**Torque limiter for belt-driven servo axes**

**Who needs it, and why**
- Builders of packaging and handling machines. A jammed axis breaks belts, gearboxes and tools.
- The limiter joins a shaft to a belt pulley and lets go on overload. It protects machinery, not people.

**What it must do**
- Release at 500 Nm as delivered; adjustable on the machine from 400 to 700 Nm by one fitter, pulling no more than 300 N on a common hand tool.
- Torque falls away on release.
- No backlash while driving.
- Re-engage without tools when jogged at 20 rpm, either way, and only in the original phase.
- Move something at least 1.5 mm on release, to trip the machine's M12 inductive switch.
- Last 200 trips between services.

**What it fits**
- Plain 60 mm shaft, h6 or j6, no keyway. The grip holds at least twice the highest release torque.
- Pulley with a 90 H7 bore, chamfered 1 mm, and six M10 screws on a 110 mm circle, entering 12 mm.
- Belt pull up to 5 kN, close to the pulley's mounting face.

**Limits**
- Within 165 mm diameter and 115 mm length, screw heads included.
- At most 6.5 kg.
- Up to 2,500 rpm.
- Indoors, under a belt guard, with dust and oil mist.

**Business**
- 400 a year. A premium product: precision comes before price.
- Made by a precision turning and grinding shop. There is no money for forging dies, and each unit is assembled and set by one fitter.

**Design reasoning**

**What a crash asks for**

The limiter must hold position exactly, let go at a set torque, and come back in phase. I size it for 800 Nm, to leave room above the 700 Nm asked for. The belt adds 5 kN across the axis, and the bearing must also turn under load while the motor runs down.

A shear pin needs a new pin after each crash. A friction clutch returns in any phase, and with two faces at 60 mm mean radius and friction 0.12 it needs 700 / (2 × 0.12 × 0.060) = 49 kN of clamping. Balls pressed into seats need far less and keep the phase.

**Twenty balls that fit only once a turn**

Twenty 8 mm balls sit on a 113 mm circle, in holes through a collar on the hub. Springs press them into 90° seats in the output flange. At 800 Nm the tangential force is 800 / 0.0565 = 14.2 kN. With friction 0.10 at seats and holes, the springs must supply (0.9 / 1.1 − 0.1) = 0.718 of that: 10.2 kN at 800 Nm and 6.4 kN at 500 Nm.

Evenly spaced, the balls would drop in twenty times a turn. The spacing is therefore uneven, from 12° to 31°, so that the full pattern matches once. Between seats the balls run in a shallow groove of 4.3 mm radius, 0.15 mm deep. By estimate no ball then bears more than 22% of the spring force; this needs testing.

The alternative is to fix the balls in a ring splined to the hub, but a sliding spline has play. Here the holes carry the torque and the ring behind the balls only pushes. The holes are 8.03 mm, and alternate seats are shifted 0.015 mm either way, so half the balls lean on each wall. The price is that ten balls lead in each direction, and I count on those ten alone.

**A spring that gives up**

The ring moves 2 mm, enough for the switch. Suppose an ordinary spring covers 4.1 to 10.2 kN within one 3 mm turn of a nut. Its rate is 2 kN/mm, so release adds 4 kN just when the force should fall. A softer one at 0.5 kN/mm needs 20 mm of compression, and the length limit has no room for it.

Four nested disc springs, 145 × 107.5 × 1.6 mm, take 6.4 mm of length. Their free cone is 3.9 mm, 2.44 times the thickness, so the force peaks and then falls. They lie flat at 500 Nm. By the DIN 2092 formula the pack gives 6.4 kN there, 10.4 kN at the peak and 2.5 kN in the trough. Released from 500 Nm it presses with 2.5 kN, still enough to send the balls home. No stock spring has this shape, so a spring maker makes and sorts them.

The ring and the nut are coned 1 in 5, so the springs bear on their edges and can pass 3.7 mm beyond flat.

**Setting it by hand**

An M105 × 3 nut presses the springs. From 320 to 800 Nm takes 267°, or 2.2 mm. With MoS2 paste, at friction 0.07 in thread and face, the top setting needs about 10.2 kN × 8.4 mm = 86 Nm, or 223 N on a 385 mm hook spanner. A set screw locks the nut through a brass pad. Tightened 108° from the delivered setting, the nut meets the hub's barrel, where the ring can still lift 2.8 mm.

**A bearing inside a 90 mm pilot**

A plain bush would slide at π × 0.079 × 2,500 / 60 = 10 m/s during a run-down, so the flange needs balls. A thin deep-groove pair, 70 × 90 × 10, is as large as the pilot itself. It would have to sit behind the pilot, its two rows at most 14 mm apart, and take 10 kN of thrust for which it is not built.

Instead, two rows of forty 6 mm balls run directly in the parts, 19 mm apart, at 45° and back to back. The pilot keeps a 2.4 mm wall. The springs' thrust goes through the flange, the outer row, a race ring, a shim and a circlip back to the hub, so the shaft sees none of it. On the groove wall, less the circlip's opening, 10.4 kN makes 10,400 / 311 mm² = 33 MPa.

**Gripping a shaft without a key**

A slit hub with clamp screws would distort the raceway and thread each time it closed. A separate slit bush with a 1:10 cone leaves the hub whole. Six M10 screws at 30 Nm pull 6 × 30 / (0.17 × 0.010) = 106 kN. With 0.10 friction on the shaft, the bush holds the shaft to about 2,400 Nm if the cone's friction is 0.08, though the cone itself then slips in the hub near 2,150 Nm. If the cone's friction is 0.12, the shaft slips first, at 1,870 Nm. Three threaded holes in the bush flange take the same screws to push it off.

**Keeping weight and dirt out**

Only the switch ring's 12 mm rim reaches 150 mm diameter. Taking the flange and skirt out that far too would add 4,398 mm² × 33.5 mm of steel, about 1.2 kg, and break the mass limit. The skirt overlaps a step on the flange by 3 mm, and still by 1 mm when released, the step's 0.5 mm chamfer included. This makes a labyrinth with no rubbing seal.

**Steels and processes for 400 a year**

Forging dies are ruled out, so the rings are turned from hollow bar or bearing tube.

- **Hub:** 42CrMo4, used at 30 HRC and nitrided on its working surfaces. Quenching could move the reamed ball holes.
- **Output flange:** 20MnCr5, case hardened. The seats, ramps and groove are finished after hardening with one sinker electrode, so distortion is removed. The thin pilot stays tough.
- **Switch ring:** 20MnCr5, case hardened at its ball track and ground.
- **Race ring:** 100Cr6, hardened through and ground.
- **Taper bush:** 42CrMo4 at 40 HRC, slit by wire last so that it is ground while round.
- **Adjusting nut:** C45, engraved after its own unit has been on the torque bench.
- **Shim, pad and label:** cut from hardened spring strip, turned from brass rod, and cut from polyester film.

Balls, circlip and screws are standard. The turned steel parts are blackened and kept oiled.

**Order of assembly**

1. Stand the hub with its pulley end up and drop in the drive balls. Lay the inner row in grease and lower the flange.
2. Add the outer row and press on the race ring until the play is gone. Fit the thickest shim that lets the circlip in.
3. Turn the unit over and bring the balls into their seats. Fit the switch ring, springs and nut.
4. Set 500 Nm on the bench, mark the nut, take it off to engrave and blacken, refit it and check the torque. Then fit the pad and lock screw.
5. Insert the bush, start its screws and stick on the label.

**Check against the brief**

- **Release torque, 500 Nm and 400 to 700 Nm:** met by calculation, with 320 to 800 Nm on the scale. Friction shifts it, so every unit is set on the bench.
- **Hand force:** met by calculation, about 223 N at the top setting, where 300 N is allowed.
- **Torque falls on release:** met over the range asked for: even at 400 Nm the springs drop from 5.1 to 3.1 kN. At 320 Nm the spring force dips on the way but ends about where it began, so in the released position only the flattened ramp keeps the torque down.
- **Backlash:** none by geometry; to be tested, since it rests on hundredths of a millimetre.
- **Return in phase at 20 rpm:** to be tested.
- **Switch travel:** met, 2 mm for the 1.5 mm asked.
- **200 trips:** open, and to be tested once the balls are changed. I estimate 4,500 MPa on the balls at 800 Nm, above the usual 4,200 static rating, and by the cube root of the load still 4,300 MPa at 700 Nm. Larger balls, with holes, seats, groove and the switch ring's track to match, must bring it below the rating before production. The unit must be stopped after a trip, not left slipping.
- **Shaft grip:** met by calculation, more than twice even the springs' 820 Nm peak at the higher cone friction.
- **Shaft and pulley fits:** met. The slit bush is bored 60 H7, the 90 h7 pilot's 0.5 mm corner radius clears the pulley's 1 mm chamfer, and the six M10 holes on 110 mm are tapped 14.5 mm deep for screws entering 12 mm.
- **Belt pull, 5 kN:** to be tested, including fretting, since the rows do not roll while engaged.
- **Size:** met, 150 mm diameter and 104 mm long, within 165 and 115 mm.
- **Mass:** met, about 5.9 kg against 6.5 kg.
- **2,500 rpm:** to be tested for balance. Centrifugal force on a drive ball is only about 8 N.
- **Environment:** to be tested with dust and oil mist. The black finish protects only while oiled, and the labyrinth will not stop a jet of water.
- **Cost:** not costed. The special springs and hard finishing are the expensive choices.
- **Shop and fitter:** not settled. Turning and grinding suit the shop; who does the spark erosion, hardening and nitriding must be agreed with it. Assembly and setting by one fitter are to be tried on a first unit.

One trap remains: the nut has no stop on the high side. Backed off beyond the 800 Nm mark, it passes the springs' peak at about 820 Nm and then unloads them. This stays open: a removable stop just past the 800 Nm mark has to be designed, and isn't in the model yet.

design.py (build123d, millimetres) builds the pieces and their assembly, and ends with product, the parts list, where each made piece names the folder of its shop programs. Its other words: bodies: what moves as one, the first standing still; joins: how the copies of a body hold; joints: a tree, each at 0 in the pose drawn; after: joints that move first; holds_by: the pair that keeps a setting, or hand, or load; flexible: thin and springy; stops: copies that meet at the end of a range; followers: pushed along until they touch; springs: their two ends; order: each copy with the way it comes from, and how far; show: about six seconds of the product at work; stands: false if it is held, hung or bolted down; mounted: what a wall, door or bench holds; part_of: the larger machine; yearly: how many are made in a year; spec: the ratings, loads, sizes and flows of such a product.

FILE: design.py
"""Ball detent torque limiter for a 60 mm shaft: 320 to 800 Nm, set to 500 Nm, one engaged position a turn."""
from math import asin, cos, degrees, radians, sin, tan

from build123d import *


# Each piece is built about Z, with z = 0 at its end toward the pulley.
SHAFT_D = 60  # H7, for a plain h6 or j6 shaft
BREAK, FINE_BREAK = 0.5, 0.3  # chamfers of turned edges
M10, M10_CORE, M10_CLEAR = 10, 8.5, 11

# Detent: balls and seats match once a turn; while it slips, no ball bears over 22% of the springs' force
BALL_D, BALL_CIRCLE, STROKE = 8, 113, 2
BALL_ANGLES = (0, 31, 44, 56, 78, 91, 118, 131, 144, 156, 187, 200, 225, 247, 259, 274, 287, 308, 325, 343)
CAGE_HOLE_D = 8.03
# Alternate seats lead and lag by half the play, so the balls lean on opposite walls: no backlash
SEAT_SHIFT = degrees((CAGE_HOLE_D - BALL_D) / BALL_CIRCLE)
SEAT_ANGLES = [angle + SEAT_SHIFT * (-1) ** k for k, angle in enumerate(BALL_ANGLES)]
RUNWAY_R, RUNWAY_DEPTH = 4.3, 0.15  # groove from seat to seat, which spreads each ball's load
COVE_R, COVE_H, COVE_ANGLE = 4.6, 0.4, 12  # cove in the switch ring's track, which does the same
SEAT_D = BALL_D / sin(radians(45)) - BALL_D + 2 * (STROKE + RUNWAY_DEPTH)  # the 90 degree cone, at the flange's face
CREST_R = 2  # the groove turns down over this radius into each seat's flank, so that no ball meets an edge
CREST_RUN = SEAT_D / 2 - RUNWAY_DEPTH + CREST_R * tan(radians(45 / 2))  # from a seat's axis to the top of its ramp
CREST_TURN = degrees(asin(2 * CREST_RUN / BALL_CIRCLE))
CREST_LEAN = 5.5  # the ramps lean, so that they follow the ball circle
POCKET_D, POCKET_DEPTH = 3, 3.5  # grease pocket under each seat

# Bearing: two full rows of balls at 45 degrees, back to back
ROW_BALL_D, ROW_BALLS, ROW_CIRCLE, RACE_R = 6, 40, 79, 3.2
RACE_SPAN = RACE_R - (RACE_R - ROW_BALL_D / 2) * cos(radians(45))  # from a ball's centre to a raceway's walls
INNER_RACE_D, OUTER_RACE_D = ROW_CIRCLE - 2 * RACE_SPAN, ROW_CIRCLE + 2 * RACE_SPAN
RACE_RING_D, RACE_RING_W, RACE_LIP = 84.8, 8, 1.8
SHIM_D, SHIM_BORE, SHIM_T = 78, 72.3, 0.5

# Circlip DIN 471 72 x 2.5 and its groove
CLIP_T, GROOVE_D, GROOVE_W = 2.5, 69, 2.65
CLIP_D, CLIP_OFFSET, LUG_R, LUG_W, LUG_HOLE_D, CLIP_GAP = 80, 1.3, 42.7, 8, 3, 7  # pliers' holes

# Output flange
PILOT_D, PILOT_W = 90, 9  # h7, centres the pulley
FLANGE_D, FLANGE_W = 130, 20
STEP_W, LAND_D = 4, 78  # labyrinth step under the skirt, and the bore between the raceways
PULLEY_CIRCLE, PULLEY_SCREWS, PULLEY_START = 110, 6, 52  # clear of the seats
PULLEY_TAP, PULLEY_DRILL = 14.5, 17  # for M10 class 12.9 screws that enter 12
FLANGE_L = PILOT_W + FLANGE_W + STEP_W

# Hub
END_D, HUB_L = 72, 79.5
JOURNAL_D, JOURNAL_L, RAMP = END_D + 0.02, 24, 2  # m5, a press fit in the race ring, whose load turns
LEAD_D = END_D - 0.1  # ahead of the circlip, where the race ring slides on freely
HUB_BORE, COLLAR_D, COLLAR_W, COLLAR_GAP = 61, 126, 4.8, 0.3
NECK_D, NECK_W = 102, 2  # room behind the collar for the lifted balls
BARREL_D = 107  # guides switch ring and springs; its end is the nut's stop
THREAD_D, PITCH = 105, 3  # ISO M105 x 3, 6H/6g, assembled with MoS2 paste
UNDERCUT_D, UNDERCUT_W, UNDERCUT_R = 100.6, 5, NECK_W / 2
CLAMP_CIRCLE, CLAMP_SCREWS, CLAMP_START = 84, 6, 30
CLAMP_SCREW_L, CLAMP_TAP, CLAMP_DRILL = 30, 16.5, 20

# Switch ring
SKIRT_GAP, SKIRT_W, BLEND_R = 1, 13.5, 3
RIM_D, RIM_W, RIM_BREAK = 150, 12, 0.8
SKIRT_BORE, RING_BORE, WEB_W = COLLAR_D + 0.6, BARREL_D + 0.2, 6
RING_L = SKIRT_W + RIM_W
COVE_D = BALL_CIRCLE - (2 * COVE_R - BALL_D) * sin(radians(COVE_ANGLE))
BALL_H = BALL_D / 2 - STROKE - RUNWAY_DEPTH  # of a seated ball's centre over the flange's face
TRACK = STEP_W - SKIRT_GAP + BALL_H + COVE_R - (COVE_R - BALL_D / 2) * cos(radians(COVE_ANGLE))  # its depth in the skirt
SHELF = TRACK - COVE_H

# Disc springs, nested with MoS2 paste, and preloaded past their peak, where force falls with travel. With friction 0.1
# at the balls, 800 Nm takes 10.2 kN, 500 Nm 6.4 kN and 320 Nm 4.1 kN; the peak, 10.4 kN, caps the torque near 820 Nm
SPRING_D, SPRING_BORE, SPRING_T, SPRINGS = 145, 107.5, 1.6, 4
SPRING_FREE = 5.5  # height of one free spring; at 500 Nm they lie flat
RECESS_D = SPRING_D + 0.6
DISH = 1 / 5  # slope of the cones on ring and nut: the springs bear on their edges, and can go 3.7 past flat

# Adjusting nut
NUT_D, NUT_W = 135, 14.5
NOTCHES, NOTCH_W, NOTCH_DEPTH, NOTCH_START = 4, 14, 6, 45  # for a hook spanner DIN 1810 A 135-145
NOTCH_R = 2.6  # the end mill's corner
LOCK_D, LOCK_CORE, LOCK_L, LOCK_TAP, LOCK_Z = 8, 6.8, 10, 13, 8.5  # M8 set screw
PAD_D, PAD_L = 6.5, 4.5
# Release torque in Nm: degrees that the nut is tightened from its place as delivered
SCALE = {320: 90, 350: 73, 400: 48, 450: 24, 500: 0, 550: -24, 600: -48, 650: -73, 700: -100, 750: -132, 800: -177}
STOP_TURN = 108  # here the nut meets the barrel's end, and the switch ring can still lift 2.8
TICK_W, TICK_DEPTH, TICK_R, TICK_L = 1, 0.3, 54, 6.5  # the higher the torque, the longer its tick
INDEX_W, INDEX_DEPTH, INDEX_R = 1.5, 2, 48  # notch in the edge of the hub's end, against which the scale is read

# Taper bush
BUSH_D, BUSH_W, BUSH_GAP = 102, 10, 8
CONE_L, CONE_TIP_D, TAPER, TAPER_DEPTH = 46, 64, 1 / 10, 41
HAUNCH_D, HAUNCH_L, ROOT_R = 71.5, 5, 0.5  # thickens the sleeve where the screws bend it
SLIT_W, JACK_SCREWS, JACK_START = 1, 3, 60
WEDGE = 0.04  # interference of the self-locking cone, as the screws draw it in
BUSH_L = CONE_L + BUSH_W

# Label, left blank
LABEL_W, LABEL_T, LABEL_ARC = 9.5, 0.2, 74

# Places along the axis, from the hub's end
CLIP_Z = 4.5  # DIN 471's edge margin; the circlip bears on this wall of its groove
FLANGE_Z = CLIP_Z + CLIP_T + SHIM_T  # the race ring is flush with the pilot
SEAT_Z = FLANGE_Z + FLANGE_L
RING_Z = SEAT_Z - STEP_W + SKIRT_GAP
BALL_Z = SEAT_Z + BALL_H
COLLAR_Z = SEAT_Z + COLLAR_GAP
BARREL_Z = COLLAR_Z + COLLAR_W
OUTER_ROW_Z, INNER_ROW_Z = FLANGE_Z + RACE_RING_W + RACE_SPAN, COLLAR_Z - RACE_SPAN
SPRING_Z = RING_Z + TRACK + WEB_W + DISH * (SPRING_D - RING_BORE) / 2
NUT_Z = SPRING_Z + SPRINGS * SPRING_T - DISH * (SPRING_BORE - BARREL_D) / 2
STOP_Z = NUT_Z - PITCH * STOP_TURN / 360
THREAD_Z = STOP_Z + UNDERCUT_W
RECESS_FLOOR = TRACK + WEB_W + DISH * (RECESS_D - RING_BORE) / 2  # in the switch ring
NUT_RELIEF = DISH * (NUT_D - BARREL_D) / 2  # in the nut
BUSH_Z = HUB_L + BUSH_GAP - CONE_L
TAPER_Z = HUB_L - TAPER_DEPTH
THROAT_D, MOUTH_D = (CONE_TIP_D - WEDGE + TAPER * (z - BUSH_Z) for z in (TAPER_Z, HUB_L))  # the hub's taper bore
OUTER_FLOOR, INNER_FLOOR = OUTER_ROW_Z + RACE_SPAN - FLANGE_Z, INNER_ROW_Z - RACE_SPAN - FLANGE_Z  # in the flange

NUT_TURN, HUB_TURN, HEAD_TURN, CLIP_TURN, LABEL_TURN = -18, -28, 15, 277, 154
TICKS = [(HUB_TURN - NUT_TURN + turn, TICK_L * torque / max(SCALE)) for torque, turn in SCALE.items()]

FROM_BASE = (Align.CENTER, Align.CENTER, Align.MIN)
FROM_LEFT = (Align.MIN, Align.CENTER)


def cone_d(z):
    """The diameter of the bush's cone, z from its tip."""
    return CONE_TIP_D + TAPER * z


def half_section(*corners):
    """A turned piece's half section, from corners given as (diameter, z)."""
    Polygon(*[(d / 2, z) for d, z in corners], align=None)


def circles(piece, *corners):
    """The edges of a turned piece at corners given as (diameter, z)."""
    return [edge for edge in piece.edges().filter_by(GeomType.CIRCLE) for d, z in corners
            if abs(2 * edge.radius - d) + abs(edge.arc_center.Z - z) < 1e-3]


def around(radius, angles, z=0):
    """Places on a circle about Z, each with its x pointing outward."""
    return [Rot(0, 0, angle) * Pos(radius, 0, z) for angle in angles]


def evenly(count, start=0):
    return [start + 360 * k / count for k in range(count)]


def blind_m10(tap, drill):
    """What a 140 degree drill and an M10 tap take out, from z = 0 down."""
    with BuildPart() as hole:
        with BuildSketch(Plane.XZ):
            half_section((0, 0), (M10, 0), (M10, -tap), (M10_CORE, -tap - 1), (M10_CORE, -drill), (0, -drill - M10_CORE / 2 / tan(radians(70))))
        revolve(axis=Axis.Z)
    return hole.part


def runway(start, end):
    """What is taken out between the seats at two angles, with the flange's face at z = 0: a groove with a ramp at each end."""
    with BuildPart() as groove:
        for angle, way in (end - CREST_TURN, 1), (start + CREST_TURN, -1):
            crest = Plane(Rot(0, 0, angle) * Pos(BALL_CIRCLE / 2, 0, RUNWAY_R - RUNWAY_DEPTH) * Rot(90, 0, -CREST_LEAN))
            with BuildSketch(crest) as section:
                Circle(RUNWAY_R)
            revolve(axis=Axis(crest.origin - crest.y_dir * (CREST_R + RUNWAY_R), -way * crest.x_dir), revolution_arc=45)
        revolve(section.sketch.faces(), Axis.Z, end - start - 2 * CREST_TURN)
    return groove.part


def make_hub():
    screw_hole = blind_m10(CLAMP_TAP, CLAMP_DRILL)
    with BuildPart() as hub:
        with BuildSketch(Plane.XZ):
            half_section((HUB_BORE, 0), (LEAD_D, 0), (LEAD_D, CLIP_Z), (GROOVE_D, CLIP_Z), (GROOVE_D, CLIP_Z + GROOVE_W),
                         (JOURNAL_D, CLIP_Z + GROOVE_W), (JOURNAL_D, JOURNAL_L), (INNER_RACE_D, JOURNAL_L + RAMP),
                         (INNER_RACE_D, COLLAR_Z), (COLLAR_D, COLLAR_Z), (COLLAR_D, BARREL_Z), (BARREL_D, BARREL_Z),
                         (BARREL_D, STOP_Z), (UNDERCUT_D, STOP_Z), (UNDERCUT_D, THREAD_Z), (THREAD_D, THREAD_Z),
                         (THREAD_D, HUB_L), (MOUTH_D, HUB_L), (THROAT_D, TAPER_Z), (HUB_BORE, TAPER_Z - RAMP))
            with Locations((NECK_D / 2, BARREL_Z)):
                SlotOverall(COLLAR_D, NECK_W, align=Align.MIN, mode=Mode.SUBTRACT)
        revolve(axis=Axis.Z)
        fillet(circles(hub, (INNER_RACE_D, COLLAR_Z)), RACE_R)
        fillet(circles(hub, (UNDERCUT_D, STOP_Z), (UNDERCUT_D, THREAD_Z)), UNDERCUT_R)
        chamfer(circles(hub, (HUB_BORE, 0), (LEAD_D, 0), (COLLAR_D, COLLAR_Z), (COLLAR_D, BARREL_Z), (MOUTH_D, HUB_L)), BREAK)
        chamfer(circles(hub, (BARREL_D, STOP_Z)), FINE_BREAK)
        chamfer(circles(hub, (THREAD_D, HUB_L)), (THREAD_D - UNDERCUT_D) / 2)
        with BuildSketch(Plane.XY.offset(COLLAR_Z)):
            with Locations(*around(BALL_CIRCLE / 2, BALL_ANGLES)):
                Circle(CAGE_HOLE_D / 2)
        extrude(amount=COLLAR_W + NECK_W / 2, mode=Mode.SUBTRACT)
        with Locations(*around(CLAMP_CIRCLE / 2, evenly(CLAMP_SCREWS, CLAMP_START), HUB_L)):
            add(screw_hole, mode=Mode.SUBTRACT)
        with BuildSketch(Plane.XY.offset(HUB_L)):
            SlotCenterPoint((THREAD_D / 2, 0), (INDEX_R, 0), INDEX_W)
        extrude(amount=-INDEX_DEPTH, mode=Mode.SUBTRACT)
    return hub.part


def make_output_flange():
    shoulder = PILOT_W + FLANGE_W
    screw_hole = blind_m10(PULLEY_TAP, PULLEY_DRILL)
    runways = [runway(start, end) for start, end in zip(SEAT_ANGLES, [*SEAT_ANGLES[1:], SEAT_ANGLES[0] + 360])]
    with BuildPart() as flange:
        with BuildSketch(Plane.XZ):
            half_section((OUTER_RACE_D, 0), (PILOT_D, 0), (PILOT_D, PILOT_W), (FLANGE_D, PILOT_W), (FLANGE_D, shoulder),
                         (COLLAR_D, shoulder), (COLLAR_D, FLANGE_L), (OUTER_RACE_D, FLANGE_L), (OUTER_RACE_D, INNER_FLOOR),
                         (LAND_D, INNER_FLOOR), (LAND_D, OUTER_FLOOR), (OUTER_RACE_D, OUTER_FLOOR))
        revolve(axis=Axis.Z)
        fillet(circles(flange, (OUTER_RACE_D, OUTER_FLOOR), (OUTER_RACE_D, INNER_FLOOR)), RACE_R)
        fillet(circles(flange, (PILOT_D, PILOT_W), (COLLAR_D, shoulder)), BREAK)
        chamfer(circles(flange, (OUTER_RACE_D, 0), (PILOT_D, 0), (FLANGE_D, PILOT_W), (FLANGE_D, shoulder),
                        (COLLAR_D, FLANGE_L), (OUTER_RACE_D, FLANGE_L)), BREAK)
        with Locations(*around(BALL_CIRCLE / 2, SEAT_ANGLES, FLANGE_L)):
            CounterSinkHole(POCKET_D / 2, SEAT_D / 2, POCKET_DEPTH, counter_sink_angle=90)
        with Locations((0, 0, FLANGE_L)):
            add(runways, mode=Mode.SUBTRACT)
        with Locations(*[place * Rot(180, 0, 0) for place in around(PULLEY_CIRCLE / 2, evenly(PULLEY_SCREWS, PULLEY_START), PILOT_W)]):
            add(screw_hole, mode=Mode.SUBTRACT)
    return flange.part


def make_race_ring():
    """Carries the outer ball row, and hands the springs' thrust to the circlip."""
    with BuildPart() as ring:
        with BuildSketch(Plane.XZ):
            half_section((END_D, 0), (RACE_RING_D, 0), (RACE_RING_D, RACE_RING_W), (INNER_RACE_D + 2 * RACE_R, RACE_RING_W),
                         (INNER_RACE_D + 2 * RACE_R, RACE_RING_W + RACE_LIP), (END_D, RACE_RING_W + RACE_LIP))
            with Locations((INNER_RACE_D / 2 + RACE_R, RACE_RING_W + RACE_R)):
                Circle(RACE_R, mode=Mode.SUBTRACT)
        revolve(axis=Axis.Z)
        chamfer(circles(ring, (RACE_RING_D, 0), (RACE_RING_D, RACE_RING_W)), BREAK)
        chamfer(circles(ring, (END_D, RACE_RING_W + RACE_LIP)), FINE_BREAK)
    return ring.part


def make_shim():
    """Behind the circlip; picked from a graded set, so that the ball rows have no end play."""
    with BuildPart() as shim:
        with BuildSketch():
            Circle(SHIM_D / 2)
            Circle(SHIM_BORE / 2, mode=Mode.SUBTRACT)
        extrude(amount=SHIM_T)
    return shim.part


def make_switch_ring():
    with BuildPart() as ring:
        with BuildSketch(Plane.XZ):
            half_section((SKIRT_BORE, 0), (FLANGE_D, 0), (FLANGE_D, SKIRT_W), (RIM_D, SKIRT_W), (RIM_D, RING_L),
                         (RECESS_D, RING_L), (RECESS_D, RECESS_FLOOR), (RING_BORE, TRACK + WEB_W), (RING_BORE, TRACK),
                         (COVE_D, TRACK), (COVE_D, SHELF), (SKIRT_BORE, SHELF))
            with Locations((COVE_D / 2, TRACK - COVE_R)):
                Circle(COVE_R, mode=Mode.SUBTRACT)
        revolve(axis=Axis.Z)
        fillet(circles(ring, (FLANGE_D, SKIRT_W)), BLEND_R)
        fillet(circles(ring, (SKIRT_BORE, SHELF)), BREAK)
        chamfer(circles(ring, (RIM_D, SKIRT_W), (RIM_D, RING_L)), RIM_BREAK)
        chamfer(circles(ring, (FLANGE_D, 0), (RECESS_D, RING_L), (RING_BORE, TRACK)), BREAK)
        chamfer(circles(ring, (RING_BORE, TRACK + WEB_W)), FINE_BREAK)
    return ring.part


def make_disc_spring():
    """Drawn as it sits: the nut has pressed its free cone flat."""
    with BuildPart() as spring:
        with BuildSketch():
            Circle(SPRING_D / 2)
            Circle(SPRING_BORE / 2, mode=Mode.SUBTRACT)
        extrude(amount=SPRING_T)
    return spring.part


def make_adjusting_nut():
    with BuildPart() as nut:
        with BuildSketch(Plane.XZ):
            half_section((THREAD_D, 0), (BARREL_D, 0), (NUT_D, NUT_RELIEF), (NUT_D, NUT_W), (THREAD_D, NUT_W))
        revolve(axis=Axis.Z)
        chamfer(circles(nut, (NUT_D, NUT_W)), BREAK)
        with BuildSketch():
            with PolarLocations(NUT_D / 2, NOTCHES, NOTCH_START):
                RectangleRounded(2 * NOTCH_DEPTH, NOTCH_W, NOTCH_R)
        extrude(amount=NUT_W, mode=Mode.SUBTRACT)
        with Locations(Pos(NUT_D / 2, 0, LOCK_Z) * Rot(0, 90, 0)):
            CounterBoreHole(LOCK_CORE / 2, LOCK_D / 2, LOCK_TAP, NUT_D / 2)
        with BuildSketch(Plane.XY.offset(NUT_W)):
            for angle, length in TICKS:
                with Locations(*around(TICK_R + length / 2, [angle])):
                    SlotCenterToCenter(length, TICK_W)
        extrude(amount=-TICK_DEPTH, mode=Mode.SUBTRACT)
    return nut.part


def make_lock_pad():
    """Soft brass between the lock screw and the hub's thread."""
    with BuildPart() as pad:
        Cylinder(PAD_D / 2, PAD_L, align=FROM_BASE)
        chamfer(circles(pad, (PAD_D, PAD_L)), BREAK)
    return pad.part


def make_taper_bush():
    with BuildPart() as bush:
        with BuildSketch(Plane.XZ):
            half_section((SHAFT_D, 0), (CONE_TIP_D, 0), (cone_d(CONE_L - HAUNCH_L), CONE_L - HAUNCH_L), (HAUNCH_D, CONE_L),
                         (BUSH_D, CONE_L), (BUSH_D, BUSH_L), (SHAFT_D, BUSH_L))
        revolve(axis=Axis.Z)
        fillet(circles(bush, (HAUNCH_D, CONE_L)), ROOT_R)
        chamfer(circles(bush, (SHAFT_D, 0), (CONE_TIP_D, 0), (BUSH_D, CONE_L), (BUSH_D, BUSH_L), (SHAFT_D, BUSH_L)), BREAK)
        with PolarLocations(CLAMP_CIRCLE / 2, CLAMP_SCREWS, CLAMP_START):
            Hole(M10_CLEAR / 2)
        with PolarLocations(CLAMP_CIRCLE / 2, JACK_SCREWS, JACK_START):
            Hole(M10 / 2)
        with BuildSketch():
            Rectangle(BUSH_D, SLIT_W, align=FROM_LEFT)
        extrude(amount=BUSH_L, mode=Mode.SUBTRACT)
    return bush.part


def make_label():
    with BuildPart() as label:
        with BuildSketch(Plane.XZ):
            with Locations((FLANGE_D / 2, 0)):
                Rectangle(LABEL_T, LABEL_W, align=Align.MIN)
        revolve(axis=Axis.Z, revolution_arc=LABEL_ARC)
    return label.part


def make_circlip():
    with BuildPart() as clip:
        with BuildSketch():
            with Locations((-CLIP_OFFSET, 0)):
                Circle(CLIP_D / 2)
            RectangleRounded(LUG_R, CLIP_GAP + 2 * LUG_W, LUG_HOLE_D / 2, align=FROM_LEFT)
            Circle(GROOVE_D / 2, mode=Mode.SUBTRACT)
            Rectangle(CLIP_D, CLIP_GAP, align=FROM_LEFT, mode=Mode.SUBTRACT)
            with Locations((LUG_R - LUG_W / 2, 0)), GridLocations(0, CLIP_GAP + LUG_W, 1, 2):
                Circle(LUG_HOLE_D / 2, mode=Mode.SUBTRACT)
        extrude(amount=CLIP_T)
    return clip.part


def make_clamp_screw():
    """ISO 4017 M10."""
    flats, head = 16, 6.4
    with BuildPart() as screw:
        with BuildSketch(Plane.XZ):
            half_section((0, 0), (flats, 0), (flats + 4, 1.15), (flats + 4, head - 1.15), (flats, head), (0, head))
        revolve(axis=Axis.Z)
        with BuildSketch():
            RegularPolygon(flats / 2, 6, major_radius=False)
        extrude(amount=head, mode=Mode.INTERSECT)
        with BuildSketch():
            Circle(M10 / 2)
        extrude(amount=-CLAMP_SCREW_L)
        chamfer(circles(screw, (M10, -CLAMP_SCREW_L)), 0.6)
    return screw.part


def make_lock_screw():
    """ISO 4026 M8."""
    with BuildPart() as screw:
        with BuildSketch():
            Circle(LOCK_D / 2)
        extrude(amount=-LOCK_L)
        chamfer(circles(screw, (LOCK_D, -LOCK_L)), 0.6)
        with BuildSketch():
            RegularPolygon(2, 6, major_radius=False)
        extrude(amount=-4, mode=Mode.SUBTRACT)
    return screw.part


def make_bearing_ball():
    with BuildPart() as ball:
        Sphere(ROW_BALL_D / 2)
    return ball.part


def make_drive_balls():
    """Loose balls of one gauge, bought as a set: whichever stand in the flange's groove hold the switch ring up."""
    with BuildPart() as balls:
        with Locations(*around(BALL_CIRCLE / 2, SEAT_ANGLES)):
            Sphere(BALL_D / 2)
    return balls.part


def at(z, turn=0):
    """A place on the product's axis, which lies along x with the rim on the floor."""
    return Pos(0, 0, RIM_D / 2) * Plane.YZ.location * Pos(0, 0, z) * Rot(0, 0, turn)


PAD_PLACE = at(NUT_Z + LOCK_Z, NUT_TURN) * Pos(THREAD_D / 2, 0, 0) * Rot(0, 90, 0)

if __name__ == "__main__":
    row_ball, spring, screw = make_bearing_ball(), make_disc_spring(), make_clamp_screw()
    row = around(ROW_CIRCLE / 2, evenly(ROW_BALLS))
    clamp = around(CLAMP_CIRCLE / 2, evenly(CLAMP_SCREWS, CLAMP_START), BUSH_L)
    assembly = Compound(children=[
        at(0, HUB_TURN) * make_hub(),  # Hub-1
        at(FLANGE_Z, HUB_TURN) * make_output_flange(),  # Output flange-1
        *[at(z) * place * row_ball for z in (INNER_ROW_Z, OUTER_ROW_Z) for place in row],  # Bearing ball
        at(FLANGE_Z) * make_race_ring(),  # Race ring-1
        at(CLIP_Z + CLIP_T) * make_shim(),  # Shim-1
        at(CLIP_Z, CLIP_TURN) * make_circlip(),  # Circlip-1
        at(BALL_Z, HUB_TURN) * make_drive_balls(),  # Drive balls-1
        at(RING_Z) * make_switch_ring(),  # Switch ring-1
        at(RING_Z + (SKIRT_W - BLEND_R - LABEL_W + BREAK) / 2, LABEL_TURN) * make_label(),  # Label-1
        *[at(SPRING_Z + k * SPRING_T) * spring for k in range(SPRINGS)],  # Disc spring
        at(NUT_Z, NUT_TURN) * make_adjusting_nut(),  # Adjusting nut-1
        PAD_PLACE * make_lock_pad(),  # Lock pad-1
        PAD_PLACE * Pos(0, 0, PAD_L + LOCK_L) * make_lock_screw(),  # Lock screw-1
        at(BUSH_Z, HUB_TURN) * make_taper_bush(),  # Taper bush-1
        *[at(BUSH_Z, HUB_TURN) * place * Rot(0, 0, HEAD_TURN) * screw for place in clamp],  # Clamp screw
    ])


def copies(name, count, first=1):
    return [f"{name}-{k}" for k in range(first, first + count)]


def put(names, way, travel=100):
    return {"put": names, "from": way, "travel": travel}


BLACK = "blackened steel"
LEFT, RIGHT, CENTRE = [-1, 0, 0], [1, 0, 0], at(0).position
OUTWARD = Plane(PAD_PLACE).z_dir
INNER_ROW, OUTER_ROW = copies("Bearing ball", ROW_BALLS), copies("Bearing ball", ROW_BALLS, ROW_BALLS + 1)
SCREWS = copies("Clamp screw", CLAMP_SCREWS)

product = {
    "name": "Ball detent torque limiter",
    "yearly": 400,
    "pieces": {
        "Hub": {"folder": "hub", "material": "alloy steel 42CrMo4", "finish": BLACK,
                "threads": [{"male": True, "d": THREAD_D, "pitch": PITCH, "from": [0, 0, HUB_L], "to": [0, 0, THREAD_Z]}]},
        "Output flange": {"folder": "output_flange", "material": "case-hardening steel 20MnCr5", "finish": BLACK},
        "Race ring": {"folder": "race_ring", "material": "bearing steel 100Cr6", "finish": BLACK},
        "Shim": {"folder": "shim", "material": "spring steel", "finish": "steel"},
        "Switch ring": {"folder": "switch_ring", "material": "case-hardening steel 20MnCr5", "finish": BLACK},
        "Adjusting nut": {"folder": "adjusting_nut", "material": "steel C45", "finish": BLACK,
                          "threads": [{"male": False, "d": THREAD_D, "pitch": PITCH, "from": [0, 0, 0], "to": [0, 0, NUT_W]}]},
        "Lock pad": {"folder": "lock_pad", "material": "brass C360", "finish": "brass"},
        "Taper bush": {"folder": "taper_bush", "material": "alloy steel 42CrMo4", "finish": BLACK},
        "Label": {"folder": "label", "material": "PET", "finish": "white plastic", "flexible": True},
        "Drive balls": {"bought": f"set of {len(BALL_ANGLES)} steel balls {BALL_D} mm, ISO 3290 G10, 62 HRC",
                        "material": "bearing steel 100Cr6", "finish": "chrome", "grams": 42},
        "Bearing ball": {"bought": f"BALL {ROW_BALL_D}"},
        # No stock size: a spring maker makes it to order
        "Disc spring": {"bought": f"disc spring {SPRING_D} x {SPRING_BORE} x {SPRING_T}, free height {SPRING_FREE}, 51CrV4, thickness within 0.03, "
                                  "preset over 7 of travel, sorted to 2.55 to 2.7 kN at the peak and 0.5 to 0.7 kN in the trough",
                        "material": "spring steel", "finish": BLACK, "grams": 93},
        "Circlip": {"bought": "circlip DIN 471 72 x 2.5", "material": "spring steel", "finish": BLACK, "grams": 22, "flexible": True},
        "Clamp screw": {"bought": f"ISO4017 M10x{CLAMP_SCREW_L}", "finish": BLACK},
        "Lock screw": {"bought": f"ISO4026 M{LOCK_D}x{LOCK_L}", "finish": BLACK},  # fitted with threadlocker
    },
    # The flange stands still, as it does when the driven machine jams, and the shaft turns on.
    # All balls are loose: the rows roll round at about half the hub's speed, and the collar's holes carry the drive balls,
    # which only push the switch ring; the ring is not keyed, and the lock pad floats in its hole
    "bodies": {
        "flange": ["Output flange-1"],
        "hub": ["Hub-1", "Race ring-1", "Shim-1", "Circlip-1", "Taper bush-1", *SCREWS, *INNER_ROW, *OUTER_ROW],
        "switch ring": ["Switch ring-1", "Label-1", "Drive balls-1"],
        "nut": ["Adjusting nut-1", "Lock pad-1"],
        "lock screw": ["Lock screw-1"],
    },
    "joins": [["Label-1", "Switch ring-1", "glue"], ["Race ring-1", "Hub-1", "press"],
              ["Circlip-1", "Hub-1", "snap"],  # opened with pliers, it springs into its groove
              ["Taper bush-1", "Hub-1", "press"]],  # loose as delivered: the screws wedge the cone in once it is on the shaft
    "joints": [
        {"name": "slip", "type": "hinge", "on": "flange", "moves": "hub", "at": CENTRE, "axis": RIGHT,
         "holds_by": ["Drive balls-1", "Output flange-1"]},
        {"name": "release", "type": "slide", "on": "hub", "moves": "switch ring", "at": CENTRE, "axis": RIGHT, "range": [0, STROKE]},
        # From the longest tick to the stop. Backed off further, for service, the nut passes the springs' peak and unloads them
        {"name": "setting", "type": "screw", "on": "hub", "moves": "nut", "at": CENTRE, "axis": LEFT, "pitch": PITCH,
         "range": [min(SCALE.values()), STOP_TURN], "after": {"lock": 180}, "holds_by": ["Lock pad-1", "Hub-1"]},
        # Half a turn frees the nut; the screw can be taken right out
        {"name": "lock", "type": "screw", "on": "nut", "moves": "lock screw", "at": PAD_PLACE.position, "axis": OUTWARD,
         "pitch": 1.25, "range": [0, 180]},
    ],
    "stops": [{"joint": "release", "at": 0, "between": ["Drive balls-1", "Output flange-1"]},
              {"joint": "setting", "at": STOP_TURN, "between": ["Adjusting nut-1", "Hub-1"]}],
    "followers": [{"joint": "release", "between": ["Drive balls-1", "Output flange-1"], "toward": -1}],
    # The springs act as one pack, its outer edge on the switch ring and its inner edge on the nut, all round
    "springs": [{"copy": f"Disc spring-{k + 1}", "from": ["switch ring", at(SPRING_Z).position], "to": ["nut", at(NUT_Z).position]}
                for k in range(SPRINGS)],
    # Balls are laid in one by one, in grease
    "order": [
        {"put": ["Hub-1"]}, put(["Drive balls-1"], LEFT),
        put(INNER_ROW[::2], LEFT), put(INNER_ROW[1::2], LEFT), put(["Output flange-1"], LEFT),
        put(OUTER_ROW[::2], LEFT), put(OUTER_ROW[1::2], LEFT),
        put(["Race ring-1"], LEFT), put(["Shim-1"], LEFT), put(["Circlip-1"], LEFT),
        put(["Switch ring-1"], RIGHT),
        *[put([name], RIGHT) for name in copies("Disc spring", SPRINGS)],
        put(["Adjusting nut-1"], RIGHT), put(["Lock pad-1"], OUTWARD), put(["Lock screw-1"], OUTWARD),
        put(["Taper bush-1"], RIGHT), put(SCREWS, RIGHT), put(["Label-1"], [0, -1, 0]),
    ],
    "show": [{"move": {"slip": 5}, "seconds": 1.5}, {"move": {"slip": 355}, "seconds": 3, "steady": True}, {"move": {"slip": 360}, "seconds": 1.5}],
    "stands": False,
    "part_of": "belt drive of a servo axis",
    "mounted": ["Output flange-1"],  # the shaft carries the unit by the bush, and the flange carries the pulley
    "spec": {
        "size": [104, RIM_D, RIM_D], "grams": 5900,
        "mates": [["Taper bush-1", f"bore {SHAFT_D} H7"], ["Output flange-1", f"pilot {PILOT_D} h7"],
                  ["Output flange-1", f"PCD {PULLEY_CIRCLE}"], ["Output flange-1", "M10"]],
        "work": [{"drive": "slip", "by": "motor", "out": "release", "travel": STROKE, "newtons": 6400, "rated": 500000}],
        "loads": [{"joint": "slip", "newton_metres": 800},
                  # The belt pulls on the flange; this is the shaft's answer to it
                  {"on": "Taper bush-1", "newtons": 5000, "way": [0, 0, 1], "at": at(OUTER_ROW_Z).position},
                  # The springs at their peak, which bear evenly on a ring all round each piece
                  {"on": "Adjusting nut-1", "newtons": 10400, "way": RIGHT, "at": at(NUT_Z).position},
                  {"on": "Switch ring-1", "newtons": 10400, "way": LEFT, "at": at(SPRING_Z).position}],
    },
}
